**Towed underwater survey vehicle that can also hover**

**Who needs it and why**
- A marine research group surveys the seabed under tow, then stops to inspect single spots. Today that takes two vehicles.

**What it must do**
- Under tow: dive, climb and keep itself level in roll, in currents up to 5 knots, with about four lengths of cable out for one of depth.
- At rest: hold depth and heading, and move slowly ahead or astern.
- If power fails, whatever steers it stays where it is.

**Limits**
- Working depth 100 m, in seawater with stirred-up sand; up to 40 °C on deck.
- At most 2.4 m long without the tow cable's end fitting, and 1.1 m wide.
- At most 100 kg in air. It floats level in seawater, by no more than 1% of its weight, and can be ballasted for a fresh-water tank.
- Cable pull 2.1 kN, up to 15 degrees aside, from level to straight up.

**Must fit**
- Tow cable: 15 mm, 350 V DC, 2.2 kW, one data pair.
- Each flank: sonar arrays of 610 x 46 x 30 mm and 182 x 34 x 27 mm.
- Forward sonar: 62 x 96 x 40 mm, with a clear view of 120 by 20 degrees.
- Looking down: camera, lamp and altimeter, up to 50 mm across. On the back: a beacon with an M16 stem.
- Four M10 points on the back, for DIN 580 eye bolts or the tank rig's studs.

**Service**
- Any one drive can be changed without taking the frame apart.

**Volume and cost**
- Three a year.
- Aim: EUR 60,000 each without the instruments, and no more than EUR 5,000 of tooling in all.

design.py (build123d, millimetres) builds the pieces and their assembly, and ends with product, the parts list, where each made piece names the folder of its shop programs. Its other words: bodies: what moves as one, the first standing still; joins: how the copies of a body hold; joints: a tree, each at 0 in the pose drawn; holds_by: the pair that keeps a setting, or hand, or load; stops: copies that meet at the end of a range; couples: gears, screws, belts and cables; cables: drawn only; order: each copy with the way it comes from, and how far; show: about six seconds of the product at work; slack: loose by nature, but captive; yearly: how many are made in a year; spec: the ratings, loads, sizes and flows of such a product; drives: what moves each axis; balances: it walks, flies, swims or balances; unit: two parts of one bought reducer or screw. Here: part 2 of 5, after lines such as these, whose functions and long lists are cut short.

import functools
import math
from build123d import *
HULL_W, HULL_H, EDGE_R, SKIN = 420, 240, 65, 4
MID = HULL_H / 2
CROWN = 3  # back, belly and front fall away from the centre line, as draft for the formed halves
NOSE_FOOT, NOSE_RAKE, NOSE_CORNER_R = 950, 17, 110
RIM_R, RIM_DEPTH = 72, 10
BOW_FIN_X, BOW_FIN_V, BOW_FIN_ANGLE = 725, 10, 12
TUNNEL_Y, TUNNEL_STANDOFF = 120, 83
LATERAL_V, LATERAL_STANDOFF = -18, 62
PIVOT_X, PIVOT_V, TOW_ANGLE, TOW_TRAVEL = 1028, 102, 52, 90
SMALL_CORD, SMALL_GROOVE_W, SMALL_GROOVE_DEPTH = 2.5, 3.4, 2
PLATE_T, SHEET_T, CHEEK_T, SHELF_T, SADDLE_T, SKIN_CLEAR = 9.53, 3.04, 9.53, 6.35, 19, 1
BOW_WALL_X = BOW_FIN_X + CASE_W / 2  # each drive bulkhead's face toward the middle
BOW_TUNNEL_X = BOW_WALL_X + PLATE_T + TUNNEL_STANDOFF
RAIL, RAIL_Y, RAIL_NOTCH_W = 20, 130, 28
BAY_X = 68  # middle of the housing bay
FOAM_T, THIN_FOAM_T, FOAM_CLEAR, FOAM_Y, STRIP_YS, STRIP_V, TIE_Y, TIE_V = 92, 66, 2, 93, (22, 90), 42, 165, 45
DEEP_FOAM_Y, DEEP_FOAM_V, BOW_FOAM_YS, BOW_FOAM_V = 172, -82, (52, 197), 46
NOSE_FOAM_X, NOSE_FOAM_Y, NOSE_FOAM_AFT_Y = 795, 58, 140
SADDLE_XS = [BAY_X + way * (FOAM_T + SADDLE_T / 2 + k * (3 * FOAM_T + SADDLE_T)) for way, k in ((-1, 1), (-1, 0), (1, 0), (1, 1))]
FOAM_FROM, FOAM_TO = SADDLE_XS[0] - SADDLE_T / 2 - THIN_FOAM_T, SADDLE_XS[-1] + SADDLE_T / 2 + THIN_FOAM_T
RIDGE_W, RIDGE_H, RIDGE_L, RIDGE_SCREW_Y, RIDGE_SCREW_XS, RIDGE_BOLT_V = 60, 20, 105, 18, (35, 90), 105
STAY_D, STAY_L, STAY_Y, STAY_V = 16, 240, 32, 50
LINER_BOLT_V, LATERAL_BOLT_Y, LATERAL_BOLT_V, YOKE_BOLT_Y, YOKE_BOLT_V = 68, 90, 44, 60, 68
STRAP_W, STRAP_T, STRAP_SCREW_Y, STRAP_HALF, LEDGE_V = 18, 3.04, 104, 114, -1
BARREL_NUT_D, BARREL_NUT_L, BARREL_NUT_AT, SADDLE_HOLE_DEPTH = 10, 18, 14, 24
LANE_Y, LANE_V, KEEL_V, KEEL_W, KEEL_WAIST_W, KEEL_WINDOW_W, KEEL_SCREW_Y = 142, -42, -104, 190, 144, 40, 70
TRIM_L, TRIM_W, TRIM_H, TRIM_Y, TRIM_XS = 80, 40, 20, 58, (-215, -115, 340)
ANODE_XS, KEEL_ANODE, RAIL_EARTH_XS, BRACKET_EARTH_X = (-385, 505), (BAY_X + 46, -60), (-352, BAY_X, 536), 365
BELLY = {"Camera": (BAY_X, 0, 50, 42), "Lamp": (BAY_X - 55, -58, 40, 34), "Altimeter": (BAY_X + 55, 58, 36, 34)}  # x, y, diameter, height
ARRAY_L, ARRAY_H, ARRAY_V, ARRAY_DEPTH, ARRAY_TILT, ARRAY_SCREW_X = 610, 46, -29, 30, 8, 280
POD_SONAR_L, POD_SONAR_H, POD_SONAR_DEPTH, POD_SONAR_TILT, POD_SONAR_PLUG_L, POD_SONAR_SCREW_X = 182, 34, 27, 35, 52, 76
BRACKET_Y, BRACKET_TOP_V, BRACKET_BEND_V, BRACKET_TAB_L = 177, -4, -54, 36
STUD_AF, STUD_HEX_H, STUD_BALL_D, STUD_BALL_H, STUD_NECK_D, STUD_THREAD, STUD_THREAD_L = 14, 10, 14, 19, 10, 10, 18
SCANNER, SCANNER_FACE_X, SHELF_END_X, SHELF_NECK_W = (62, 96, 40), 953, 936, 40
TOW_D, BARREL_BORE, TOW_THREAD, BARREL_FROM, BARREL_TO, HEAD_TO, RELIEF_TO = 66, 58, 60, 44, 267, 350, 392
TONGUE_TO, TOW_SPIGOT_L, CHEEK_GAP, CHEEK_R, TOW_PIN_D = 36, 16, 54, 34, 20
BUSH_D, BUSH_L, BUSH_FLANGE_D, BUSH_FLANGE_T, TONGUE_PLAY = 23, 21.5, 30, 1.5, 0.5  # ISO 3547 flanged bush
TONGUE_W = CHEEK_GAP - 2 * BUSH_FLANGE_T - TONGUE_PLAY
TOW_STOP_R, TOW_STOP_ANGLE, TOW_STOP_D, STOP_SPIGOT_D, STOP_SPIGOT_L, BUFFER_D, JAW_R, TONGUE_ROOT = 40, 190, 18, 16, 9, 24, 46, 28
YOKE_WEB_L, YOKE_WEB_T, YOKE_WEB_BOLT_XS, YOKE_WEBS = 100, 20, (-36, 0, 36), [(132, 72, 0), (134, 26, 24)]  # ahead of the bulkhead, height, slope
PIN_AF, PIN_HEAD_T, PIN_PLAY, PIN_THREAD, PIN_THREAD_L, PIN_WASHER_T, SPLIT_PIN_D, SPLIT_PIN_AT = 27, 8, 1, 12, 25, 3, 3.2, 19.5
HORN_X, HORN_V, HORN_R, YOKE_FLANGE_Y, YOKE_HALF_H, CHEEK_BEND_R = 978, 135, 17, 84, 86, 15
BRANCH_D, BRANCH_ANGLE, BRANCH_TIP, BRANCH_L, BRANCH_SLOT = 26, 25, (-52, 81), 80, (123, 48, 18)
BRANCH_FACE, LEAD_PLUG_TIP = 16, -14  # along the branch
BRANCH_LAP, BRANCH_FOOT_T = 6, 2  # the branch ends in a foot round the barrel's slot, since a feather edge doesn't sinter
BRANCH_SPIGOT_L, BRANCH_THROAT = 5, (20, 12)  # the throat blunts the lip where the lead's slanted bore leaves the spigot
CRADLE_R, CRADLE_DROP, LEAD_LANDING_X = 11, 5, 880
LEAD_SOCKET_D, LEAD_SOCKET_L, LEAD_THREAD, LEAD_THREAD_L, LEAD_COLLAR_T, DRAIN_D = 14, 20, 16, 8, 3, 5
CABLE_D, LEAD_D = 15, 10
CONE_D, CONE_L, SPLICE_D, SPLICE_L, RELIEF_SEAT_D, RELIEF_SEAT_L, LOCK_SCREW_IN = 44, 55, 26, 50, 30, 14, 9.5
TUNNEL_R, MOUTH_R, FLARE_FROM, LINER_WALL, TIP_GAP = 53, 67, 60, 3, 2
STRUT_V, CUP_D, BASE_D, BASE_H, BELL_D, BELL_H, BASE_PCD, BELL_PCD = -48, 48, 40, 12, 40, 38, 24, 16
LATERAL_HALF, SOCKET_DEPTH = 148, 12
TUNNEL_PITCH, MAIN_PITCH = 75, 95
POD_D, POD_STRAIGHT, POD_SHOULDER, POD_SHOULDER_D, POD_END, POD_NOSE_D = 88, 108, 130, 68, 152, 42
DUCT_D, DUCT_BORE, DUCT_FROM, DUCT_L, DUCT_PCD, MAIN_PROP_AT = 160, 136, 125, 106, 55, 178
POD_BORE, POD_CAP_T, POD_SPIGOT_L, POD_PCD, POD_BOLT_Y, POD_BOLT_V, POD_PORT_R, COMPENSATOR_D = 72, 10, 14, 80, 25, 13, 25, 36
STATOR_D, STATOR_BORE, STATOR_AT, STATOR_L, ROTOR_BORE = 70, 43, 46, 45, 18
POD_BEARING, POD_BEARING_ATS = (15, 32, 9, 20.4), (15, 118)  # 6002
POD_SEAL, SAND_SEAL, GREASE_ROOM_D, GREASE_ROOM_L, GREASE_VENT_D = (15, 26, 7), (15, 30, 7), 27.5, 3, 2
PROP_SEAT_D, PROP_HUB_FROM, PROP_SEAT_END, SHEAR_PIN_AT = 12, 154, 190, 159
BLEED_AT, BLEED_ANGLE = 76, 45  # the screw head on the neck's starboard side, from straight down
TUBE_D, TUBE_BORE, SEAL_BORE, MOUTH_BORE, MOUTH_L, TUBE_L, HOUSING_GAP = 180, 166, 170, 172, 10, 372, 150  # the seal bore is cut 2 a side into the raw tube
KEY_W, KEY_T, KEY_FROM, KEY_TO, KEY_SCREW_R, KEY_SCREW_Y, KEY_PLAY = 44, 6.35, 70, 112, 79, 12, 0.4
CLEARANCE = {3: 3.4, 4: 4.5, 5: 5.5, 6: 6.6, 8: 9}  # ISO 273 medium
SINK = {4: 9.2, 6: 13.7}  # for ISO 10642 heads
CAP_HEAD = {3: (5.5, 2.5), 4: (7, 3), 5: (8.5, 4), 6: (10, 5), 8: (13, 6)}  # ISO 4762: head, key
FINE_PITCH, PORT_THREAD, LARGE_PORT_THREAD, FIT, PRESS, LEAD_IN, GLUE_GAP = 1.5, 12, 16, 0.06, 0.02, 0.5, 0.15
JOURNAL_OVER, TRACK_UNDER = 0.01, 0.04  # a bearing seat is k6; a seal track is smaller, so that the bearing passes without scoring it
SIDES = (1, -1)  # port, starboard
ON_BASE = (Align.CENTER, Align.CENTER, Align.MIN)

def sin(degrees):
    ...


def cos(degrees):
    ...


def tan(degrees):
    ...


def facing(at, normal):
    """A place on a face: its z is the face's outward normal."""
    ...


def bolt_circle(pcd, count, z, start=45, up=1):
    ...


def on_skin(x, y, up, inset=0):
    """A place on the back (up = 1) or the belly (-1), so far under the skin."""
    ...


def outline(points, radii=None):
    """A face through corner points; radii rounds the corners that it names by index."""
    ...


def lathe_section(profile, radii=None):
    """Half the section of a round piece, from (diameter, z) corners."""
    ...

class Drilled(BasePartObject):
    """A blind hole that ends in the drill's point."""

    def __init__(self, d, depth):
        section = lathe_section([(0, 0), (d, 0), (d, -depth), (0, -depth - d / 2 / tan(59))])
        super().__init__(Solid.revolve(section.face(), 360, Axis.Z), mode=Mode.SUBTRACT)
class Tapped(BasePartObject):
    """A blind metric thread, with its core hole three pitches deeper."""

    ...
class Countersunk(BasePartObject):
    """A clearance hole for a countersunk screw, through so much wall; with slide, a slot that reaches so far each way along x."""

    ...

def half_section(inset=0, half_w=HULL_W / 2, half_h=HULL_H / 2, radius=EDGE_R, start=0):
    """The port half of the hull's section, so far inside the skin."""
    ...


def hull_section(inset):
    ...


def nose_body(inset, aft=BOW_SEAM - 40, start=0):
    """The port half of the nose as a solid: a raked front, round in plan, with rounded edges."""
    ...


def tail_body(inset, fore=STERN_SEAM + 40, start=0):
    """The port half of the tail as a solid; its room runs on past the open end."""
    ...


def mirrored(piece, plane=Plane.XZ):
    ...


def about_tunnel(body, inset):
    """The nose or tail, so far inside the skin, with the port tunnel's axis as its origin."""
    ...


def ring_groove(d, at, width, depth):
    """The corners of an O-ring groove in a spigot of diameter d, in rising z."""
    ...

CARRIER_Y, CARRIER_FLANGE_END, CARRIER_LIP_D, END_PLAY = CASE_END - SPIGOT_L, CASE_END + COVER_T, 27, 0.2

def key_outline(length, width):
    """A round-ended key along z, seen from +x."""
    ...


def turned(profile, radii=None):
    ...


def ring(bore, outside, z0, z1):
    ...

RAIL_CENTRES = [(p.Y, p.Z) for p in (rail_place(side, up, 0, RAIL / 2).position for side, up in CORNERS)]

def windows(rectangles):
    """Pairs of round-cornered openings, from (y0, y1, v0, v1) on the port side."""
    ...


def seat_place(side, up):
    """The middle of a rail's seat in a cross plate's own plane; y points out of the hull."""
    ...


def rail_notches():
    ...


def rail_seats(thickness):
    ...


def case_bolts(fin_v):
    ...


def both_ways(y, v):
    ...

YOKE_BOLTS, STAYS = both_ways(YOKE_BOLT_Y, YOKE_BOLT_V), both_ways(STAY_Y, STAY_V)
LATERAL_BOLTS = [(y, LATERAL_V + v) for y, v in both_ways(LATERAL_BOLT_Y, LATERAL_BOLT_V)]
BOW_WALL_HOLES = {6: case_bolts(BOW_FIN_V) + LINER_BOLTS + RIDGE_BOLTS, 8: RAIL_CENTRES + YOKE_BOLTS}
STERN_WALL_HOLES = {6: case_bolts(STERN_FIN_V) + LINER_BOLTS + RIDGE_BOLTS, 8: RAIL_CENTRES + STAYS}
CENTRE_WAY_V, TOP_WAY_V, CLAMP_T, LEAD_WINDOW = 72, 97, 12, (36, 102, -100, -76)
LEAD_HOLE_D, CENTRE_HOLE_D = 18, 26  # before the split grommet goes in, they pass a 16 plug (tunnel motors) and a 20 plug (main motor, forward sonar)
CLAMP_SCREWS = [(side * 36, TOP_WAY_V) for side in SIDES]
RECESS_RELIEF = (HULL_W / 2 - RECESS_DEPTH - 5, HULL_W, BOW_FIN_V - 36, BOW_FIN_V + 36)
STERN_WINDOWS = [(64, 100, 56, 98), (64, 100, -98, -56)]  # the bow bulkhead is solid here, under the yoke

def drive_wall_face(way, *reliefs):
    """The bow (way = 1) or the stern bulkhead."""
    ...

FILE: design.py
def plate(face, thickness, holes):
    """A flat piece with clearance holes, given by screw size."""
    with BuildPart() as piece:
        extrude(face, thickness)
        for size, spots in holes.items():
            with Locations(*spots):
                Hole(CLEARANCE[size] / 2)
    return piece.part


def make_bow_bulkhead():
    return plate(drive_wall_face(1, RECESS_RELIEF), PLATE_T, BOW_WALL_HOLES)


def make_stern_bulkhead():
    return plate(drive_wall_face(-1, *STERN_WINDOWS), PLATE_T, STERN_WALL_HOLES)


def tunnel_wall_face():
    with BuildSketch() as face:
        add(hull_section(SKIN + SKIN_CLEAR))
        add(rail_notches(), mode=Mode.SUBTRACT)
        add(windows([LEAD_WINDOW, (52, 108, 50, 96), (122, 188, -54, 54)]), mode=Mode.SUBTRACT)
        Circle(58, mode=Mode.SUBTRACT)
        with Locations((0, TOP_WAY_V - 9)):
            RectangleRounded(56, 32, 8, mode=Mode.SUBTRACT)
    return face.sketch


def make_tunnel_bulkhead():
    with BuildPart() as wall:
        add(plate(tunnel_wall_face(), PLATE_T, {6: LATERAL_BOLTS}))
        with Locations(*rail_seats(PLATE_T)):
            Tapped(6, 17)
        with Locations(*CLAMP_SCREWS):
            Hole(2)
    return wall.part


POD_BOLTS = both_ways(POD_BOLT_Y, POD_BOLT_V)
TAIL_PLATE_HOLES = {5: POD_BOLTS, 8: STAYS}


def tail_plate_face():
    """Its openings pass the compensator, the connector and the cap's screw heads: the pod goes on and comes off filled and sealed."""
    with BuildSketch() as face:
        RectangleRounded(96, 2 * STAY_V + 28, 14)
        with Locations(*[(0, up * POD_PCD / 2 * sin(45)) for up in SIDES]):
            SlotCenterToCenter(POD_PCD * cos(45), 10, mode=Mode.SUBTRACT)
        with Locations(*[(0, up * POD_PORT_R) for up in SIDES]):
            Circle(COMPENSATOR_D / 2 + 1, mode=Mode.SUBTRACT)
    return face.sketch


def make_tail_plate():
    return plate(tail_plate_face(), PLATE_T, TAIL_PLATE_HOLES)


def end_holes(length):
    return [facing((0, 0, 0), (0, 0, -1)), facing((0, 0, length), (0, 0, 1))]


def make_tail_stay():
    with BuildPart() as stay:
        Cylinder(STAY_D / 2, STAY_L, align=ON_BASE)
        with Locations(*end_holes(STAY_L)):
            Tapped(8, 18)
    return stay.part


RIDGE_TOP = HULL_H / 2 - SKIN / cos(CROWN)
RIDGE_SECTION = [(-RIDGE_W / 2, RIDGE_TOP - RIDGE_H), (RIDGE_W / 2, RIDGE_TOP - RIDGE_H)] + [(y, RIDGE_TOP - abs(y) * tan(CROWN)) for y in (RIDGE_W / 2, 4, -4, -RIDGE_W / 2)]
RIDGE_END_HOLES = [facing((0, side * RIDGE_SCREW_Y, RIDGE_BOLT_V), (-1, 0, 0)) for side in SIDES]
RIDGE_SKIN_HOLES = [on_skin(x, side * RIDGE_SCREW_Y, 1, SKIN) for side in SIDES for x in RIDGE_SCREW_XS]
SHELF_SCREW_XS = (48, 78)
RIDGE_SHELF_HOLES = [facing((x, 0, RIDGE_TOP - RIDGE_H), (0, 0, -1)) for x in SHELF_SCREW_XS]


def make_ridge_bar():
    with BuildPart() as bar:
        extrude(Plane.YZ * outline(RIDGE_SECTION), RIDGE_L)
        with Locations(*RIDGE_END_HOLES):
            Tapped(6, 13)
        with Locations(*RIDGE_SKIN_HOLES):
            Tapped(4, 10)
        with Locations(*RIDGE_SHELF_HOLES):
            Tapped(5, 11)
    return bar.part


SHELF_X, SHELF_FROM, SCANNER_SCREW_Y = BOW_WALL_X + PLATE_T, 35, 30
SHELF_TO, SCANNER_AT = SHELF_END_X - SHELF_X, SCANNER_FACE_X - SCANNER[0] / 2 - SHELF_X
SCANNER_SCREWS = [(SCANNER_AT, side * SCANNER_SCREW_Y) for side in SIDES]


def shelf_face():
    half, wide_from = SCANNER[1] / 2, SCANNER_AT - SCANNER[0] / 2
    side = [(SHELF_FROM, SHELF_NECK_W / 2), (wide_from - 20, SHELF_NECK_W / 2), (wide_from + 10, half), (SHELF_TO, half)]
    with BuildSketch() as face:
        add(outline([(x, -y) for x, y in side] + side[::-1], {k: 6 for k in range(8)}))
        with Locations(*SCANNER_SCREWS, *[(x, 0) for x in SHELF_SCREW_XS]):
            Circle(CLEARANCE[5] / 2, mode=Mode.SUBTRACT)
    return face.sketch


def make_sonar_shelf():
    return plate(shelf_face(), SHELF_T, {})


BRACKET_SCREW_V, BEND_R, LANE = -13, SHEET_T, (LANE_Y - 22, LANE_Y + 22, LANE_V - 16, LANE_V + 20)
TAB_WAY = Vector(-sin(POD_SONAR_TILT), -cos(POD_SONAR_TILT))
TAB_NORMAL = Vector(cos(POD_SONAR_TILT), -sin(POD_SONAR_TILT))
TAB_CORNER = Vector(BRACKET_Y + SHEET_T, BRACKET_BEND_V)  # where the outer faces of web and tab meet
SADDLE_STRAP_HOLES = [facing((side * STRAP_SCREW_Y, LEDGE_V, SADDLE_T / 2), (0, 1, 0)) for side in SIDES]
SADDLE_KEEL_HOLES = [facing((side * KEEL_SCREW_Y, KEEL_V, SADDLE_T / 2), (0, -1, 0)) for side in SIDES]
SADDLE_BRACKET_HOLES = [facing((side * BRACKET_Y, BRACKET_SCREW_V, SADDLE_T / 2), (side, 0, 0)) for side in SIDES]


def saddle_face():
    """A cradle for the housing, with a post to each upper rail and a seat for each sonar bracket."""
    low = seat_place(1, -1)
    high = seat_place(1, 1)
    on = lambda place, x, y: tuple((place * Pos(x, y)).position)[:2]
    post = on(high, -13, 0)
    foot = TAB_CORNER + TAB_WAY * 38 - TAB_NORMAL * (SHEET_T + 1)
    side = [(0, KEEL_V), (RAIL_Y - 16, KEEL_V), on(low, RAIL_NOTCH_W / 2, 0), on(low, -RAIL_NOTCH_W / 2, 0), (foot.X, foot.Y), (BRACKET_Y, BRACKET_BEND_V + 4), (BRACKET_Y, 0),
            (HULL_W / 2 - 8, 0), (HULL_W / 2 - 8, 62), (168, 98), on(high, RAIL_NOTCH_W / 2, 12), on(high, RAIL_NOTCH_W / 2, 0), post, (post[0], LEDGE_V), (0, LEDGE_V)]
    with BuildSketch() as face:
        add(outline(side, {2: 3.5, 6: 3.5, 8: 30, 9: 30, 11: 3.5, 13: 3.5}))
        mirror(about=Plane.YZ)
        Circle(TUBE_D / 2, mode=Mode.SUBTRACT)
        add(windows([LANE]), mode=Mode.SUBTRACT)
    return face.sketch


TIES = [(side * TIE_Y, TIE_V) for side in SIDES]
SADDLE_HOLES = {6: rail_seats(SADDLE_T) + SADDLE_STRAP_HOLES, 5: SADDLE_KEEL_HOLES, 4: SADDLE_BRACKET_HOLES}


def barrel_nut_places(size):
    """On the axis of each screw of that size, with x through the saddle."""
    return [Plane((hole * Pos(0, 0, -BARREL_NUT_AT)).position, x_dir=(0, 0, 1), z_dir=hole.z_axis.direction).location for hole in SADDLE_HOLES[size]]


BARREL_NUT_SPOTS = [(place.position.X, place.position.Y) for size in SADDLE_HOLES for place in barrel_nut_places(size)]


def make_saddle():
    """No thread is cut in the polyethylene: each screw draws on a steel barrel nut that lies across it."""
    with BuildPart() as saddle:
        add(plate(saddle_face(), SADDLE_T, {6: TIES}))
        with Locations(*BARREL_NUT_SPOTS):
            Hole(BARREL_NUT_D / 2)
        for size, holes in SADDLE_HOLES.items():
            with Locations(*holes):
                Drilled(CLEARANCE[size], SADDLE_HOLE_DEPTH)
    return saddle.part


STRAP_BEND_R, STRAP_LEG, STRAP_FOOT_V = 4, 4, 0
STRAP_REACH, HEEL_V = TUBE_D / 2 + STRAP_T + STRAP_BEND_R, STRAP_FOOT_V + STRAP_T + STRAP_BEND_R
HOOP_FROM = math.degrees(math.atan(STRAP_LEG / STRAP_REACH) + math.asin(HEEL_V / math.hypot(STRAP_REACH, STRAP_LEG)))
HEEL_Y = STRAP_REACH * cos(HOOP_FROM) + STRAP_LEG * sin(HOOP_FROM)


def make_strap():
    """Stands 1 mm off the saddle's ledges, so that its screws squeeze the housing."""
    inner, outer = TUBE_D / 2, TUBE_D / 2 + STRAP_T
    with BuildPart() as strap:
        with BuildSketch(Plane.YZ.offset(-STRAP_W / 2)):
            with BuildLine() as half:
                ends = []
                for hoop, bend in ((inner, STRAP_BEND_R + STRAP_T), (outer, STRAP_BEND_R)):
                    arch = CenterArc((0, 0), hoop, HOOP_FROM, 90 - HOOP_FROM)
                    heel = CenterArc((HEEL_Y, HEEL_V), bend, 180 + HOOP_FROM, 90 - HOOP_FROM)
                    Line(arch @ 0, heel @ 0)
                    ends.append(Line(heel @ 1, (STRAP_HALF, (heel @ 1).Y)) @ 1)
                Line(*ends)
                mirror(half.line, Plane.YZ)
            make_face()
        extrude(amount=STRAP_W)
        with Locations(*[(0, side * STRAP_SCREW_Y, 0) for side in SIDES]):
            Hole(CLEARANCE[6] / 2)
    return strap.part


def under_the_back(y, v):
    """The room under the port side of the back, outboard of y and above v, with a notch for the rail."""
    with BuildSketch() as face:
        add(half_section(SKIN + FOAM_CLEAR, start=y))
        split(bisect_by=Plane.XZ.offset(-v), keep=Keep.BOTTOM)
        with Locations(seat_place(1, 1) * Pos(0, -0.5)):
            RectangleRounded(RAIL + 20, 2 * RAIL, 10, align=(Align.CENTER, Align.MIN), mode=Mode.SUBTRACT)
    return face.sketch


def foam_face(deep=False):
    """Outboard of the housing, which lifts out between the blocks. A deep block goes on down, with a window for the cables."""
    with BuildSketch() as face:
        add(under_the_back(FOAM_Y, 0))
        if deep:
            add(outline([(60, 0), (60, DEEP_FOAM_V), (DEEP_FOAM_Y - 20, DEEP_FOAM_V), (DEEP_FOAM_Y, BRACKET_BEND_V), (DEEP_FOAM_Y, 0)]))
            fillet(face.vertices().sort_by_distance((DEEP_FOAM_Y, 0, 0))[0], 10)
            add(windows([LANE]), mode=Mode.SUBTRACT)
            Circle(FOAM_Y, mode=Mode.SUBTRACT)
    return face.sketch


TIE_HOLES = {FOAM_T: 12, THIN_FOAM_T: 8.4}  # by thickness; the washers lie on the thin blocks, under lock nuts that are only run up snug


def tied_block(face, thickness):
    """Cut from cross-linked closed-cell PVC board of 160 kg/m3, which crushes at 3.4 MPa: three times the pressure at the working depth."""
    with BuildPart() as block:
        extrude(face, thickness)
        with Locations((TIE_Y, TIE_V)):
            Hole(TIE_HOLES[thickness] / 2)
    return block.part


def make_buoyancy_block():
    return tied_block(foam_face(), FOAM_T)


def make_deep_buoyancy_block():
    return tied_block(foam_face(deep=True), FOAM_T)


def make_thin_buoyancy_block():
    return tied_block(foam_face(), THIN_FOAM_T)


def bow_foam_face():
    """Over the lateral tunnel. Two blocks a side end 70 short of the bow bulkhead, which leaves room for a key on the liners' bolts."""
    with BuildSketch() as face:
        add(under_the_back(BOW_FOAM_YS[0], BOW_FOAM_V))
        split(bisect_by=Plane.YZ.offset(BOW_FOAM_YS[1]), keep=Keep.BOTTOM)
    return face.sketch


def make_bow_buoyancy_block():
    with BuildPart() as block:
        extrude(bow_foam_face(), THIN_FOAM_T)
    return block.part


def nose_foam_face():
    """The corner of the port nose in plan, open toward the bow tunnel so that it draws off sideways."""
    flank, tunnel_r = HULL_W / 2 - SKIN - GLUE_GAP, TUNNEL_R + LINER_WALL + FOAM_CLEAR
    front = lambda y: (NOSE_FOOT + (MID - FOAM_T / 2) * tan(NOSE_RAKE) - (SKIN + FOAM_CLEAR) / cos(NOSE_RAKE) - y * tan(CROWN), y)
    with BuildSketch() as face:
        add(outline([(NOSE_FOAM_X, NOSE_FOAM_Y), front(NOSE_FOAM_Y), front(flank), (NOSE_FOAM_X, flank)], {2: NOSE_CORNER_R - SKIN}))
        with Locations((BOW_TUNNEL_X, TUNNEL_Y / 2)):
            SlotCenterToCenter(TUNNEL_Y, 2 * tunnel_r, rotation=90, mode=Mode.SUBTRACT)
        with Locations((BOW_TUNNEL_X, NOSE_FOAM_AFT_Y)):
            Rectangle(TUNNEL_STANDOFF, NOSE_FOAM_AFT_Y, align=Align.MAX, mode=Mode.SUBTRACT)
    return face.sketch


def make_nose_buoyancy_block():
    """Carries the tow yoke's weight. It is bonded into a nose half with elastic adhesive, and comes away with it."""
    with BuildPart() as block:
        extrude(nose_foam_face(), FOAM_T)
    return block.part


STRIP_L, STRIP_R = (FOAM_TO - FOAM_FROM) / 2 - FOAM_CLEAR, TUBE_D / 2 + 5
STRIP_BLANK = [(y, RIDGE_TOP - y * tan(CROWN) - GLUE_GAP) for y in STRIP_YS[::-1]] + [(y, STRIP_V) for y in STRIP_YS]


def make_buoyancy_strip():
    """Fills the room over a housing. It is bonded under the upper cover with elastic adhesive, and comes away with it."""
    with BuildPart() as strip:
        with BuildSketch(Plane.YZ):
            add(outline(STRIP_BLANK))
            Circle(STRIP_R, mode=Mode.SUBTRACT)
        extrude(amount=STRIP_L / 2, both=True)
    return strip.part


BAY_HALF = SADDLE_XS[-1] + SADDLE_T / 2 - BAY_X
KEEL_SCREWS = [(x, side * KEEL_SCREW_Y) for x in SADDLE_XS for side in SIDES]
TRIMS = [(x, side * TRIM_Y) for x in TRIM_XS for side in SIDES]
TRIM_SCREW_X, KEEL_SLOT_L, KEEL_SLOT_XS = 30, 240, [(a + b) / 2 for a, b in (SADDLE_XS[:2], SADDLE_XS[2:])]
BELLY_SCREWS = {name: [(x, y + side * (d / 2 + 7)) for side in SIDES] for name, (x, y, d, _) in BELLY.items()}


def keel_face():
    """Each long slot takes one or two trim weights, which slide in it; the two cross slots take the housings' keys. Between the saddles the plate is waisted:
    with the lower cover off and its two screws out, a weight slides outboard and drops between the plate and the rail."""
    with BuildSketch() as face:
        with Locations((BAY_X, 0)):
            RectangleRounded(2 * BAY_HALF, KEEL_W, 6)
        with Locations(*[(x, side * KEEL_W / 2) for x in KEEL_SLOT_XS for side in SIDES]):
            RectangleRounded(KEEL_SLOT_L + TRIM_L - 2 * TRIM_SCREW_X, KEEL_W - KEEL_WAIST_W, 6, mode=Mode.SUBTRACT)
        with Locations(*KEEL_SCREWS):
            Circle(CLEARANCE[5] / 2, mode=Mode.SUBTRACT)
        with Locations(*[(x, side * TRIM_Y) for x in KEEL_SLOT_XS for side in SIDES]):
            SlotOverall(KEEL_SLOT_L, CLEARANCE[5], mode=Mode.SUBTRACT)
        with Locations(*[(x, 0) for x in KEEL_SLOT_XS]):
            SlotOverall(KEEL_SLOT_L, KEEL_WINDOW_W, mode=Mode.SUBTRACT)
        for x, y, d, _ in BELLY.values():
            with Locations((x, y)):
                Circle(d / 2 - 2.5, mode=Mode.SUBTRACT)
        with Locations(*[(BAY_X + way * (HOUSING_GAP - KEY_T) / 2, 0) for way in SIDES]):
            Rectangle(KEY_T + KEY_PLAY, KEY_W + KEY_PLAY, mode=Mode.SUBTRACT)
    return face.sketch


def make_keel_plate():
    with BuildPart() as keel:
        extrude(keel_face(), SHEET_T)
        with Locations(*[spot for spots in BELLY_SCREWS.values() for spot in spots]):
            Hole(1.5)
        with Locations(KEEL_ANODE):
            Hole(2.5)
    return keel.part


TRIM_HOLES = [facing((way * TRIM_SCREW_X, 0, 0), (0, 0, -1)) for way in SIDES]


def make_trim_weight():
    with BuildPart() as weight:
        Box(TRIM_L, TRIM_W, TRIM_H, align=ON_BASE)
        with Locations(*TRIM_HOLES):
            Tapped(5, 11)
    return weight.part


def on_tab(x, s):
    """A place on the outer face of the sonar bracket's tab, s down from its corner."""
    p = TAB_CORNER + TAB_WAY * s
    return Plane((x, p.X, p.Y), x_dir=(1, 0, 0), z_dir=(0, TAB_NORMAL.X, TAB_NORMAL.Y)).location


POD_SONAR_S = POD_SONAR_H / 2 + 2
BRACKET_FIX_HOLES = [facing((x - BAY_X, TAB_CORNER.X, BRACKET_SCREW_V), (0, 1, 0)) for x in SADDLE_XS]
BRACKET_SONAR_HOLES = [place for way in SIDES for place in (facing((way * ARRAY_SCREW_X, TAB_CORNER.X, ARRAY_V), (0, 1, 0)), on_tab(way * POD_SONAR_SCREW_X, POD_SONAR_S))]
BRACKET_WAY_D, CLINCH_HOLE = LEAD_HOLE_D, 6.4  # the way passes the 16 plug of the array's lead
BRACKET_EARTH_HOLE = facing((BRACKET_EARTH_X, TAB_CORNER.X, ARRAY_V), (0, 1, 0))


def make_sonar_bracket():
    tip = TAB_CORNER + TAB_WAY * BRACKET_TAB_L
    inner_tip = tip - TAB_NORMAL * SHEET_T
    section = [(BRACKET_Y, BRACKET_TOP_V), (TAB_CORNER.X, BRACKET_TOP_V), (TAB_CORNER.X, TAB_CORNER.Y), (tip.X, tip.Y), (inner_tip.X, inner_tip.Y),
               (BRACKET_Y, BRACKET_BEND_V + SHEET_T * tan(POD_SONAR_TILT / 2))]
    with BuildPart() as bracket:
        extrude(Plane.YZ * outline(section, {2: BEND_R + SHEET_T, 5: BEND_R}), BAY_HALF, both=True)
        with Locations(*BRACKET_FIX_HOLES):
            Countersunk(4, SHEET_T)
        with Locations(*BRACKET_SONAR_HOLES):
            Hole(CLINCH_HOLE / 2, SHEET_T + 1)
        with Locations(facing((0, TAB_CORNER.X, ARRAY_V), (0, 1, 0))):
            Hole(BRACKET_WAY_D / 2, SHEET_T + 1)
        with Locations(BRACKET_EARTH_HOLE):
            Hole(2, SHEET_T + 1)
    return bracket.part


# ======================================================================== Tow point

PIVOT = Vector(PIVOT_X - SHELF_X, PIVOT_V)  # in the cheek's plane, from the bow bulkhead
HORN = Vector(HORN_X - SHELF_X, HORN_V)
TOW_STOP = PIVOT + Vector(TOW_STOP_R, 0).rotate(Axis.Z, TOW_STOP_ANGLE)
CHEEK_ROOT, CHEEK_FLANGE = CHEEK_BEND_R + CHEEK_T, YOKE_FLANGE_Y - CHEEK_GAP / 2
YOKE_WEB_PLACES = [Pos(x, v) * Rot(0, 0, slope) for x, v, slope in YOKE_WEBS]
YOKE_WEB_BOLTS = [(web * Pos(x, 0)).position for web in YOKE_WEB_PLACES for x in YOKE_WEB_BOLT_XS]
FLANGE_HOLES = {CLEARANCE[8]: YOKE_BOLTS[:2], CAP_HEAD[6][0] + 2: case_bolts(BOW_FIN_V)[:2]}  # by diameter: the yoke's bolts, and the heads of the actuator's inner bolts


def cheek_face():
    """The flat of a cheek ahead of its bend; the horns guard the blue lead from the sides, and no rope is made fast to them."""
    round_on = lambda centre, r, angle: (centre.X + r * cos(angle), centre.Y + r * sin(angle))
    with BuildSketch() as face:
        add(outline([(CHEEK_ROOT, -YOKE_HALF_H), (34, -YOKE_HALF_H), (85, -12), round_on(PIVOT, CHEEK_R, -66), round_on(PIVOT, CHEEK_R, 165), round_on(HORN, HORN_R, -50),
                     round_on(HORN, HORN_R, 135), (135, YOKE_HALF_H), (CHEEK_ROOT, YOKE_HALF_H)], {1: 10, 2: 60, 7: 30}))
        with Locations(PIVOT):
            Circle(CHEEK_R)
        with Locations(HORN):
            Circle(HORN_R)
        with Locations((60, 30)):
            Circle(16, mode=Mode.SUBTRACT)
    return face.sketch


@functools.cache
def make_starboard_cheek():
    flange = outline([(0, 0), (CHEEK_ROOT + 1, 0), (CHEEK_ROOT + 1, CHEEK_T), (CHEEK_T, CHEEK_T), (CHEEK_T, CHEEK_FLANGE), (0, CHEEK_FLANGE)], {0: CHEEK_ROOT, 3: CHEEK_BEND_R})
    with BuildPart() as cheek:
        extrude(cheek_face(), CHEEK_T)
        extrude(Plane.XZ * flange, YOKE_HALF_H, both=True)
        with Locations(PIVOT):
            Hole(TOW_PIN_D / 2)
        with Locations(TOW_STOP):
            Hole(STOP_SPIGOT_D / 2)
        with Locations(*YOKE_WEB_BOLTS):
            Hole(CLEARANCE[8] / 2)
        for d, spots in FLANGE_HOLES.items():
            with Locations(*[facing((0, v, y - CHEEK_GAP / 2), (1, 0, 0)) for y, v in spots]):
                Hole(d / 2, CHEEK_T + 1)
    return cheek.part


def make_port_cheek():
    return mirrored(make_starboard_cheek(), Plane.XY)


def make_yoke_web():
    with BuildPart() as web:
        Box(YOKE_WEB_L, YOKE_WEB_T, CHEEK_GAP, align=ON_BASE)
        with Locations(*[(x, 0) for x in YOKE_WEB_BOLT_XS]):
            Hole(CLEARANCE[8] / 2)
    return web.part


YOKE_HALF_W, PIN_D, PIN_RELIEF = CHEEK_GAP / 2 + CHEEK_T, TOW_PIN_D - FIT, (9.4, 3)
PIN_SHOULDER = 2 * YOKE_HALF_W + PIN_PLAY
PIN_L = PIN_SHOULDER + PIN_THREAD_L
PIN_TIP = [(PIN_THREAD, PIN_L - 1.3), (PIN_RELIEF[0], PIN_L)]
SPLIT_PIN_HOLE = facing((PIN_THREAD / 2, 0, PIN_SHOULDER + SPLIT_PIN_AT), (1, 0, 0))


def make_tow_pin():
    """A spanner holds its hexagon while a lock nut draws the washer against the shoulder, clear of the cheek; a split pin stands behind the nut"""
    relief_d, relief_w = PIN_RELIEF
    with BuildPart() as bolt:
        extrude(hexagon(PIN_AF), -PIN_HEAD_T)
        revolve(lathe_section([(0, 0), (PIN_D, 0), (PIN_D, PIN_SHOULDER - LEAD_IN), (PIN_D - LEAD_IN, PIN_SHOULDER), (relief_d, PIN_SHOULDER),
                               (relief_d, PIN_SHOULDER + relief_w), (PIN_THREAD, PIN_SHOULDER + relief_w), *PIN_TIP, (0, PIN_L)]), Axis.Z)
        with Locations(SPLIT_PIN_HOLE):
            Hole(SPLIT_PIN_D / 2)
    return bolt.part

def make_split_pin():
    """ISO 1234, its legs spread after fitting."""
    with BuildPart() as cotter:
        Cylinder(1.45, PIN_THREAD + 2, align=(Align.CENTER, Align.CENTER, Align.MAX))
        with Locations(*[Pos(0, 0, -PIN_THREAD - 1) * Rot(side * 40, 0, 0) for side in SIDES]):
            Box(2, 1.4, 7, align=(Align.CENTER, Align.CENTER, Align.MAX))
        with BuildSketch(Plane.YZ):
            with Locations((0, 2.5)):
                Circle(2.9)
                Circle(1.45, mode=Mode.SUBTRACT)
        extrude(amount=1, both=True)
    return cotter.part


def make_tow_bush():
    """The rated pull, 15 degrees aside, presses its outer edge with 25 MPa"""
    bore, outside, end = TOW_PIN_D + 0.04, BUSH_D + 0.08, BUSH_FLANGE_T - BUSH_L
    return turned([(bore, BUSH_FLANGE_T), (BUSH_FLANGE_D, BUSH_FLANGE_T), (BUSH_FLANGE_D, 0), (outside, 0), (outside, end + 1), (BUSH_D - 1, end), (bore, end)])


STOP_END = [(STOP_SPIGOT_D - 1, -STOP_SPIGOT_L), (STOP_SPIGOT_D - FIT, LEAD_IN - STOP_SPIGOT_L), (STOP_SPIGOT_D - FIT, 0), (TOW_STOP_D, 0)]


def make_tow_stop():
    """Its spigots lie in both cheeks. The rated pull, 15 degrees past a stop, puts 4.8 kN on it and bends it with 80 MPa"""
    return turned([(0, -STOP_SPIGOT_L), *STOP_END, *[(d, CHEEK_GAP - z) for d, z in STOP_END[::-1]], (0, CHEEK_GAP + STOP_SPIGOT_L)])


JAW_ANGLES = [TOW_STOP_ANGLE + 90 - tow for tow in (TOW_TRAVEL, 0)]  # where the stop lies round the eye, upright and level


def tongue_face():
    """Two jaws, and between them the way of the stop's buffer"""
    r, way = TOW_D / 2, BUFFER_D / 2 + 0.5
    ends = [angle + turn * math.degrees(0.5 / TOW_STOP_R) for angle, turn in zip(JAW_ANGLES, SIDES)]
    jaw = lambda angle, turn, back: tuple(Vector(JAW_R - back / 2, -turn * (way + back)).rotate(Axis.Z, angle))[:2]
    root = lambda angle, turn: tuple(Vector(TOW_STOP_R, -turn * way).rotate(Axis.Z, angle))[:2]
    floor = lambda angle: ((TOW_STOP_R - way) * cos(angle), (TOW_STOP_R - way) * sin(angle))
    with BuildSketch() as face:
        with BuildLine():
            Polyline(root(ends[1], -1), jaw(ends[1], -1, 0), jaw(ends[1], -1, 6), (r, -r / 2), (r, TONGUE_ROOT), (-r - 4, TONGUE_ROOT), jaw(ends[0], 1, 6),
                     jaw(ends[0], 1, 0), root(ends[0], 1))
            RadiusArc(root(ends[0], 1), floor(ends[0]), way)
            RadiusArc(floor(ends[0]), floor(ends[1]), way - TOW_STOP_R)
            RadiusArc(floor(ends[1]), root(ends[1], -1), way)
        make_face()
    return face.sketch


THREAD_RELIEF = (TOW_THREAD - 2.4, 3)  # diameter, width
LOCK_SCREWS = [facing((0, TOW_D / 2, z), (0, 1, 0)) for z in (BARREL_FROM + LOCK_SCREW_IN, BARREL_TO - LOCK_SCREW_IN)]  # against the cable's twist
EYE_LOCK_HOLE, HEAD_LOCK_HOLE = [screw * Pos(0, 0, (TOW_THREAD - TOW_D) / 2) for screw in LOCK_SCREWS]
EYE_TOP = BARREL_FROM + TOW_SPIGOT_L


def make_tow_eye():
    """It carries the termination's own anode, inside the flooded barrel."""
    r, (relief_d, relief_w) = TOW_D / 2, THREAD_RELIEF
    with BuildPart() as eye:
        revolve(lathe_section([(0, TONGUE_ROOT), (TOW_D, TONGUE_ROOT), (TOW_D, BARREL_FROM), (relief_d, BARREL_FROM), (relief_d, BARREL_FROM + relief_w), (TOW_THREAD, BARREL_FROM + relief_w),
                               (TOW_THREAD, EYE_TOP - 1.2), (relief_d, EYE_TOP), (0, EYE_TOP)]), Axis.Z)
        with Locations(*[(0, side * (TONGUE_W + r) / 2, TONGUE_TO) for side in SIDES]):
            Box(2 * TOW_D, r, 2 * TOW_D, align=(Align.CENTER, Align.CENTER, Align.MAX), mode=Mode.SUBTRACT)
        extrude(Plane.XZ * tongue_face(), TONGUE_W / 2, both=True)
        with Locations(Rot(90, 0, 0)):
            Hole(BUSH_D / 2)
        with Locations(EYE_LOCK_HOLE):
            Tapped(4, 9)
        with Locations((0, 0, EYE_TOP)):
            Tapped(5, 13)
    return eye.part


def branch_slot(play=0):
    at, length, width = BRANCH_SLOT
    return Pos(0, 0, at) * key_outline(length - play, width - play)


BARREL_THREAD_L = TOW_SPIGOT_L + 4
BARREL_DRAINS = [facing((0, TOW_D / 2, z), (0, 1, 0)) for z in (BARREL_FROM + BARREL_THREAD_L + DRAIN_D, BARREL_TO - BARREL_THREAD_L - DRAIN_D)]


def make_tow_barrel():
    with BuildPart() as barrel:
        revolve(lathe_section([(TOW_THREAD, BARREL_FROM), (TOW_D, BARREL_FROM), (TOW_D, BARREL_TO), (TOW_THREAD, BARREL_TO), (TOW_THREAD, BARREL_TO - BARREL_THREAD_L),
                               (BARREL_BORE, BARREL_TO - BARREL_THREAD_L), (BARREL_BORE, BARREL_FROM + BARREL_THREAD_L), (TOW_THREAD, BARREL_FROM + BARREL_THREAD_L)]), Axis.Z)
        extrude(branch_slot(), -TOW_D, mode=Mode.SUBTRACT)
        with Locations(*LOCK_SCREWS):
            Countersunk(4, 4)
        with Locations(*BARREL_DRAINS):
            Hole(DRAIN_D / 2, 6)
    return barrel.part


HEAD_FROM, CABLE_BORE = BARREL_TO - TOW_SPIGOT_L, CABLE_D + 1


def make_tow_head():
    relief_d, relief_w = THREAD_RELIEF
    with BuildPart() as head:
        revolve(lathe_section([(CONE_D, HEAD_FROM), (relief_d, HEAD_FROM), (TOW_THREAD, HEAD_FROM + 1.2), (TOW_THREAD, BARREL_TO - relief_w), (relief_d, BARREL_TO - relief_w),
                               (relief_d, BARREL_TO), (TOW_D, BARREL_TO), (TOW_D, HEAD_TO), (RELIEF_SEAT_D, HEAD_TO), (RELIEF_SEAT_D, HEAD_TO + RELIEF_SEAT_L - 1),
                               (RELIEF_SEAT_D - 2, HEAD_TO + RELIEF_SEAT_L), (CABLE_BORE, HEAD_TO + RELIEF_SEAT_L), (CABLE_BORE, HEAD_FROM + CONE_L)]), Axis.Z)
        with Locations(HEAD_LOCK_HOLE):
            Hole(2, 14)
    return head.part


def make_potting_cone():
    """Resin round the splice of the cores, and round the spread armour, which lies against the bare cone and earths the termination"""
    return turned([(CABLE_D, HEAD_FROM - SPLICE_L), (SPLICE_D, HEAD_FROM - SPLICE_L), (SPLICE_D, HEAD_FROM), (CONE_D, HEAD_FROM), (CABLE_BORE, HEAD_FROM + CONE_L), (CABLE_D, HEAD_FROM + CONE_L)])


def make_bend_relief():
    return turned([(RELIEF_SEAT_D + 0.1, HEAD_TO), (TOW_D, HEAD_TO), (TOW_D, HEAD_TO + 6), (CABLE_D + 7, RELIEF_TO), (CABLE_D, RELIEF_TO),
                   (CABLE_D, HEAD_TO + RELIEF_SEAT_L + 0.5), (RELIEF_SEAT_D + 0.1, HEAD_TO + RELIEF_SEAT_L + 0.5)], {2: 14})


BRANCH = Pos(BRANCH_TIP[0], 0, BRANCH_TIP[1]) * Rot(0, BRANCH_ANGLE, 0)  # z runs from the tip into the barrel


def make_lead_branch():
    """It runs on under the plug as a cradle. With the termination upright, the plug stands above the horns and the blue lead bends down to the skin at a radius of 75."""
    inside = Pos(-BARREL_BORE / 2, 0, 0)
    with BuildPart() as branch:
        extrude(branch_slot(-2 * BRANCH_LAP), -TOW_D)
        Cylinder(TOW_D / 2 + BRANCH_FOOT_T, 2 * BARREL_TO, mode=Mode.INTERSECT)
        revolve(BRANCH * lathe_section([(0, BRANCH_FACE), (BRANCH_D - 5, BRANCH_FACE), (BRANCH_D, BRANCH_FACE + 4), (BRANCH_D, BRANCH_L), (0, BRANCH_L)]), Axis(BRANCH.position, BRANCH.z_axis.direction))
        with Locations(BRANCH * Pos(CRADLE_DROP, 0, LEAD_PLUG_TIP)):
            Box(BRANCH_D, BRANCH_D, BRANCH_L, align=(Align.MIN, Align.CENTER, Align.MIN))
        with Locations(BRANCH * Pos(0, 0, LEAD_PLUG_TIP)):
            Cylinder(CRADLE_R, BRANCH_FACE - LEAD_PLUG_TIP, align=ON_BASE, mode=Mode.SUBTRACT)
        Cylinder(TOW_D / 2 + 0.1, 2 * BARREL_TO, mode=Mode.SUBTRACT)
        extrude(inside * branch_slot(0.6), -BRANCH_SPIGOT_L)
        extrude(inside * Pos(0, 0, BRANCH_SLOT[0]) * key_outline(*BRANCH_THROAT), -BRANCH_SPIGOT_L, mode=Mode.SUBTRACT)
        with Locations(BRANCH):
            Hole(LEAD_D / 2 + 0.25, BRANCH_L + 20)
            Hole(LEAD_SOCKET_D / 2 + GLUE_GAP, BRANCH_FACE + LEAD_SOCKET_L + 0.5)
    return branch.part


LEAD_JOINT = BRANCH_FACE - LEAD_COLLAR_T


def make_termination_socket():
    """The tow cable ends here, in shrouded sockets: with the plug and the tow pin out, the vehicle is free of it"""
    end, nose = BRANCH_FACE + LEAD_SOCKET_L, LEAD_JOINT - LEAD_THREAD_L
    return turned([(0, nose), (LEAD_THREAD, nose), (LEAD_THREAD, LEAD_JOINT), (20, LEAD_JOINT), (20, BRANCH_FACE), (LEAD_SOCKET_D, BRANCH_FACE), (LEAD_SOCKET_D, end), (0, end)])


def make_lead_plug():
    floor = LEAD_JOINT - LEAD_THREAD_L - 1
    return turned([(0, LEAD_PLUG_TIP), (LEAD_D + 1, LEAD_PLUG_TIP), (16, -2), (21, 0), (21, LEAD_JOINT), (LEAD_THREAD, LEAD_JOINT), (LEAD_THREAD, floor), (0, floor)])


STUD_RELIEF_D = STUD_THREAD - 2.2
STUD_TIP = [(STUD_RELIEF_D, -STUD_THREAD_L), (STUD_THREAD, 1.1 - STUD_THREAD_L)]


def make_rig_stud():
    r, neck, relief_w = STUD_BALL_D / 2, STUD_NECK_D, THREAD_RELIEF[1]
    with BuildPart() as stud:
        extrude(hexagon(STUD_AF), STUD_HEX_H)
        revolve(lathe_section([(0, -STUD_THREAD_L), *STUD_TIP, (STUD_THREAD, -relief_w), (STUD_RELIEF_D, -relief_w), (STUD_RELIEF_D, 0), (neck, 0), (neck, STUD_BALL_H),
                               (0, STUD_BALL_H)]), Axis.Z)
        with Locations((0, 0, STUD_BALL_H)):
            Sphere(r)
    return stud.part


# ======================================================================== Thrusters

def strut(r0, r1, at, chord, thickness):
    with BuildPart() as bar:
        extrude(Pos(r0, 0, at) * key_outline(chord, thickness), r1 - r0)
    return bar.part


BASE_V, THRUSTER_LEAD_D = STRUT_V - BASE_H / 2, 6
BELL_TOP = BASE_V + BASE_H + 1 + BELL_H
MOTOR_SCREWS = bolt_circle(BASE_PCD, 3, BASE_V - 4, 60, -1)
PROP_SCREWS = bolt_circle(BELL_PCD, 2, BELL_TOP + 4, 0)


@functools.cache
def motor_mount():
    """The cup for a tunnel motor on three struts; the motor's lead drops into the notch in its rim, along x"""
    with BuildPart() as mount:
        revolve(lathe_section([(0, BASE_V - 26), (14, BASE_V - 26), (CUP_D, BASE_V - 6), (CUP_D, BASE_V + BASE_H), (0, BASE_V + BASE_H)], {1: 8, 2: 14}), Axis.Z)
        for turn in (60, 180, 300):
            add(Rot(0, 0, turn) * strut(CUP_D / 2 - 8, TUNNEL_R + 1, STRUT_V - 2, 19, 6))
        with Locations((0, 0, BASE_V)):
            Cylinder(BASE_D / 2 + 0.3, 2 * BASE_H, align=ON_BASE, mode=Mode.SUBTRACT)
            Box(CUP_D, THRUSTER_LEAD_D + 3, 2 * BASE_H, align=(Align.MIN, Align.CENTER, Align.MIN), mode=Mode.SUBTRACT)
        with Locations(*MOTOR_SCREWS):
            Hole(CLEARANCE[3] / 2 + 0.1, 5)
            Cylinder(3.5, 30, align=ON_BASE, mode=Mode.SUBTRACT)
    return mount.part


LEAD_WAY = facing((TUNNEL_R + 2, 0, STRUT_V), (1, 0, 0))
INSERT_HOLE, INSERT_L, DRIVER_WAY_D = (8, 14), 12.7, 16


def lead_boss():
    """On a tunnel's wall, as thick as a bulkhead, for the same split grommet."""
    return LEAD_WAY * turned([(0, -1.5), (LEAD_HOLE_D + 8, -1.5), (LEAD_HOLE_D + 8, PLATE_T), (0, PLATE_T)])


def lead_passage():
    """With the grommet out, a motor's moulded plug passes."""
    return LEAD_WAY * turned([(0, -6), (LEAD_HOLE_D + 3, -6), (LEAD_HOLE_D + 3, 0), (LEAD_HOLE_D, 0), (LEAD_HOLE_D, PLATE_T + 1), (0, PLATE_T + 1)])


def liner_inserts():
    return [facing((TUNNEL_STANDOFF, 0, up * LINER_BOLT_V), (1, 0, 0)) for up in SIDES]


def lateral_inserts():
    return [facing((way * LATERAL_BOLT_V, LATERAL_STANDOFF, side * LATERAL_BOLT_Y), (0, 1, 0)) for side in SIDES for way in SIDES]


@functools.cache
def liner(body):
    """A port tunnel, with its pads toward +x; it ends 1 mm under the rims, and is notched there for the rails' end bolts and their driver."""
    bore = [(2 * MOUTH_R, -MID), (2 * TUNNEL_R, -FLARE_FROM), (2 * TUNNEL_R, FLARE_FROM), (2 * MOUTH_R, MID)]
    room, turn = about_tunnel(body, RIM_DEPTH + 1), Rot(0, 0, 180 if body is nose_body else 0)
    rail_y, rail_v = RAIL_CENTRES[2]
    with BuildPart() as tunnel:
        revolve(lathe_section([(0, -MID), *[(d + 2 * LINER_WALL, v) for d, v in bore], (0, MID)]), Axis.Z)
        with Locations(*[(TUNNEL_STANDOFF / 2, 0, up * LINER_BOLT_V) for up in SIDES]):
            Box(TUNNEL_STANDOFF, 32, 18)
        revolve(lathe_section([(0, -MID), *bore, (0, MID)]), Axis.Z, mode=Mode.SUBTRACT)
        for up in SIDES:
            notch = Pos(0, rail_y - TUNNEL_Y, up * (rail_v + DRIVER_WAY_D)) * key_outline(3 * DRIVER_WAY_D, DRIVER_WAY_D)
            extrude(turn * notch, TUNNEL_STANDOFF, both=True, mode=Mode.SUBTRACT)
        add(turn * room, mode=Mode.INTERSECT)
        add(motor_mount())
        add(lead_boss())
        add(lead_passage(), mode=Mode.SUBTRACT)
        with Locations(*liner_inserts()):
            Hole(INSERT_HOLE[0] / 2, INSERT_HOLE[1])
    return tunnel.part


def make_port_bow_liner():
    return liner(nose_body)


def make_starboard_bow_liner():
    return mirrored(liner(nose_body))


def make_port_stern_liner():
    return liner(tail_body)


def make_starboard_stern_liner():
    return mirrored(liner(tail_body))


def make_lateral_liner():
    outside, floor = 2 * (TUNNEL_R + LINER_WALL), LATERAL_HALF - SOCKET_DEPTH
    socket = outside + 0.5
    half = [(outside, floor - 6), (socket + 2 * LINER_WALL, floor - 2), (socket + 2 * LINER_WALL, LATERAL_HALF), (socket, LATERAL_HALF), (socket, floor), (0, floor)]
    with BuildPart() as tunnel:
        revolve(lathe_section([(d, -z) for d, z in half[::-1]] + half), Axis.Z)
        with Locations(*[place * Pos(0, 0, -LATERAL_STANDOFF / 4 - 4) for place in lateral_inserts()]):
            Cylinder(10, LATERAL_STANDOFF / 2 + 8)
        Hole(TUNNEL_R)
        add(motor_mount())
        add(lead_boss())
        add(lead_passage(), mode=Mode.SUBTRACT)
        with Locations(*lateral_inserts()):
            Hole(INSERT_HOLE[0] / 2, INSERT_HOLE[1])
    return tunnel.part


def blades(count, at, pitch, tip_r, stations):
    """Right-handed blades of even pitch, through (radius, chord, thickness) stations."""
    sections = []
    for r, chord, thickness in stations:
        with BuildSketch(Plane.YZ.offset(r)) as section:
            Ellipse(chord / 2, thickness / 2, rotation=math.degrees(math.atan(pitch / (2 * math.pi * r))))
        sections.append(Pos(0, 0, at) * section.sketch)
    with BuildPart() as blade:
        loft(sections)
        with Locations((0, 0, at)):
            Cylinder(tip_r, 100, mode=Mode.INTERSECT)
    return [Rot(0, 0, 360 * k / count) * blade.part for k in range(count)]


@functools.cache
def make_right_tunnel_propeller():
    skirt, tip_r = BELL_TOP - BELL_H + 3, TUNNEL_R - TIP_GAP
    with BuildPart() as propeller:
        revolve(lathe_section([(0, skirt), (BELL_D + 6, skirt), (BELL_D + 6, BELL_TOP + 5), (20, BELL_TOP + 14), (0, BELL_TOP + 14)], {2: 8, 3: 20}), Axis.Z)
        add(blades(3, skirt + 19, TUNNEL_PITCH, tip_r, [(16, 24, 5), (28, 33, 4.2), (40, 39, 3.2), (tip_r + 1, 38, 2.4)]))
        with Locations((0, 0, BELL_TOP)):
            Cylinder(BELL_D / 2 + 0.25, BELL_H, align=(Align.CENTER, Align.CENTER, Align.MAX), mode=Mode.SUBTRACT)
        with Locations(*PROP_SCREWS):
            Hole(CLEARANCE[3] / 2 + 0.1, 5)
            Cylinder(3.5, 20, align=ON_BASE, mode=Mode.SUBTRACT)
    return propeller.part


def make_left_tunnel_propeller():
    return mirrored(make_right_tunnel_propeller())


def make_tunnel_motor_stator():
    top = BELL_TOP - 6
    with BuildPart() as stator:
        revolve(lathe_section([(0, BASE_V), (BASE_D, BASE_V), (BASE_D, BASE_V + BASE_H), (32, BASE_V + BASE_H), (32, top), (6, top), (6, BASE_V + 2), (0, BASE_V + 2)]), Axis.Z)
        with Locations(*bolt_circle(BASE_PCD, 3, BASE_V, 60, -1)):
            Hole(1.5, 8)
    return stator.part


def make_tunnel_motor_rotor():
    rim, under = BELL_TOP - BELL_H, BELL_TOP - 5.5
    with BuildPart() as rotor:
        revolve(lathe_section([(0, BASE_V + 2.2), (5.94, BASE_V + 2.2), (5.94, under), (33, under), (33, rim), (BELL_D, rim), (BELL_D, BELL_TOP), (0, BELL_TOP)]), Axis.Z)
        with Locations(*bolt_circle(BELL_PCD, 2, BELL_TOP, 0)):
            Hole(1.5, 5.5)
    return rotor.part


POD_SEAT_END, SAND_SEAL_AT, POD_LIP_D, POD_ROOM_D = POD_BEARING_ATS[1] + POD_BEARING[2] + END_PLAY, POD_END - SAND_SEAL[2], 22, 62
GREASE_ROOM_AT = SAND_SEAL_AT - GREASE_ROOM_L
POD_SEAL_AT = GREASE_ROOM_AT - 1 - POD_SEAL[2]
POD_OUTSIDE = [(POD_D, POD_CAP_T), (POD_D, POD_STRAIGHT), (POD_SHOULDER_D, POD_SHOULDER), (POD_NOSE_D, POD_SHOULDER), (POD_NOSE_D, POD_END - 1), (POD_NOSE_D - 2, POD_END)]
POD_SEAL_BORE = [(SAND_SEAL[1] + 1, POD_END), (SAND_SEAL[1], POD_END - 1), (SAND_SEAL[1], SAND_SEAL_AT), (GREASE_ROOM_D, SAND_SEAL_AT), (GREASE_ROOM_D, GREASE_ROOM_AT),
                 (POD_SEAL[1], GREASE_ROOM_AT - 1), (POD_SEAL[1], POD_SEAL_AT), (POD_LIP_D, POD_SEAL_AT)]
POD_INSIDE = [(POD_BORE + 1.5, POD_CAP_T), (POD_BORE, POD_CAP_T + 2), (POD_BORE, STATOR_AT - 8), (STATOR_D, STATOR_AT - 6), (STATOR_D, STATOR_AT + STATOR_L), (POD_ROOM_D, STATOR_AT + STATOR_L),
              (POD_ROOM_D, POD_BEARING_ATS[1] - 4), (POD_BEARING[1] + 1, POD_BEARING_ATS[1] - 4), (POD_BEARING[1], POD_BEARING_ATS[1] - 3), (POD_BEARING[1], POD_SEAT_END), (POD_LIP_D, POD_SEAT_END)]
POD_CAP_HOLES = bolt_circle(POD_PCD, 4, POD_CAP_T, up=-1)
POD_DUCT_HOLES = bolt_circle(DUCT_PCD, 4, POD_SHOULDER)
POD_BLEED_HOLE = facing((POD_D / 2 * cos(BLEED_ANGLE), POD_D / 2 * sin(BLEED_ANGLE), BLEED_AT), (cos(BLEED_ANGLE), sin(BLEED_ANGLE), 0))
GREASE_VENTS = [facing((way * POD_NOSE_D / 2, 0, GREASE_ROOM_AT + GREASE_ROOM_L / 2), (way, 0, 0)) for way in SIDES]


def make_motor_pod():
    """Full of thin insulating oil, which the compensator keeps 0.5 bar above the sea at any depth. The room between the seals is packed with grease
    through two vents, which stay open to the sea under the duct's hub: the inner seal faces the oil and holds only that 0.5 bar, and the outer one keeps out sand at no pressure."""
    with BuildPart() as pod:
        revolve(lathe_section(POD_OUTSIDE + POD_SEAL_BORE + POD_INSIDE[::-1]), Axis.Z)
        with Locations(*POD_CAP_HOLES, *POD_DUCT_HOLES):
            Tapped(4, 8)
        with Locations(POD_BLEED_HOLE):
            CounterSinkHole(2, SINK[4] / 2, (POD_D - STATOR_D) / 2 + 1, 90)
        with Locations(*GREASE_VENTS):
            Hole(GREASE_VENT_D / 2, (POD_NOSE_D - POD_SEAL[1]) / 2)
    return pod.part


POD_CAP_END, POD_SPIGOT_D, POD_RING_AT, POD_CAP_SEAT = POD_CAP_T + POD_SPIGOT_L, POD_BORE - FIT, POD_CAP_T + POD_SPIGOT_L / 2, POD_BEARING_ATS[0]
POD_CAP_SCREWS = bolt_circle(POD_PCD, 4, 0, up=-1)
POD_BOLT_HOLES = [facing((v, y, 0), (0, 0, -1)) for y, v in POD_BOLTS]
POD_PORT, POD_OIL_PORT = [facing((way * POD_PORT_R, 0, 0), (0, 0, -1)) for way in SIDES]
POD_PORT_DEPTH, POD_PORT_DRILLED, POD_WIRE_HOLE_D = 10.5, 13, 10
POD_CAP_INSIDE = [(POD_BEARING[1] + 1, POD_CAP_END), (POD_BEARING[1], POD_CAP_END - LEAD_IN), (POD_BEARING[1], POD_CAP_SEAT), (25, POD_CAP_SEAT), (25, POD_CAP_SEAT - 2)]


def make_pod_cap():
    with BuildPart() as cap:
        revolve(lathe_section([(0, 0), (POD_D, 0), (POD_D, POD_CAP_T), (POD_SPIGOT_D, POD_CAP_T), *ring_groove(POD_SPIGOT_D, POD_RING_AT, SMALL_GROOVE_W, SMALL_GROOVE_DEPTH - FIT / 2),
                               (POD_SPIGOT_D, POD_CAP_END - 1), (POD_SPIGOT_D - 1, POD_CAP_END), *POD_CAP_INSIDE, (0, POD_CAP_SEAT - 2)]), Axis.Z)
        with Locations(*POD_CAP_SCREWS):
            Hole(CLEARANCE[4] / 2, POD_CAP_T)
        with Locations(*POD_BOLT_HOLES):
            Tapped(5, 12)
        with Locations(POD_PORT):
            Hole(LARGE_PORT_THREAD / 2, POD_PORT_DEPTH)
            Drilled(LARGE_PORT_THREAD - FINE_PITCH, POD_PORT_DRILLED)
            Hole(POD_WIRE_HOLE_D / 2)
        with Locations(POD_OIL_PORT):
            Hole(PORT_THREAD / 2)
    return cap.part


JOURNAL_D, TRACK_D, TRACK_FROM, ROTOR_SEAT_D = POD_BEARING[0] + JOURNAL_OVER, POD_BEARING[0] - TRACK_UNDER, POD_SEAT_END + 1, ROTOR_BORE - 0.04
POD_SHAFT_PROFILE = [(JOURNAL_D - 1, POD_CAP_SEAT), (JOURNAL_D, POD_CAP_SEAT + LEAD_IN), (JOURNAL_D, POD_CAP_END), (20, POD_CAP_END), (20, STATOR_AT), (ROTOR_SEAT_D, STATOR_AT),
                     (ROTOR_SEAT_D, POD_BEARING_ATS[1]), (JOURNAL_D, POD_BEARING_ATS[1]), (JOURNAL_D, TRACK_FROM), (TRACK_D, TRACK_FROM), (TRACK_D, PROP_HUB_FROM - 2.5), (TRACK_D - 1.4, PROP_HUB_FROM - 0.5),
                     (PROP_SEAT_D, PROP_HUB_FROM - 0.5), (PROP_SEAT_D, PROP_SEAT_END - LEAD_IN), (PROP_SEAT_D - 1, PROP_SEAT_END)]
SHEAR_PIN_HOLE, SHEAR_PIN_L = facing((PROP_SEAT_D / 2, 0, SHEAR_PIN_AT), (1, 0, 0)), 24


def make_propeller_shaft():
    with BuildPart() as shaft:
        revolve(lathe_section([(0, POD_CAP_SEAT), *POD_SHAFT_PROFILE, (0, PROP_SEAT_END)]), Axis.Z)
        with Locations((0, 0, PROP_SEAT_END)):
            Tapped(6, 13)
        with Locations(SHEAR_PIN_HOLE):
            Hole((4 - PRESS) / 2)
    return shaft.part


def make_main_stator():
    """A groove along its back lies under the bleed screw, and lets the oil by."""
    z0, z1 = STATOR_AT, STATOR_AT + STATOR_L
    with BuildPart() as stator:
        revolve(lathe_section([(STATOR_BORE, z0), (46, z0), (46, z0 - 9), (60, z0 - 9), (60, z0), (STATOR_D - 0.05, z0), (STATOR_D - 0.05, z1), (60, z1), (60, z1 + 9), (46, z1 + 9),
                               (46, z1), (STATOR_BORE, z1)]), Axis.Z)
        with PolarLocations(STATOR_D / 2, 3, BLEED_ANGLE):
            Hole(2)
    return stator.part


def make_main_rotor():
    return ring(ROTOR_BORE, STATOR_BORE - 1.2, STATOR_AT, STATOR_AT + STATOR_L)


PROP_SCREW_AT = PROP_SEAT_END + 6
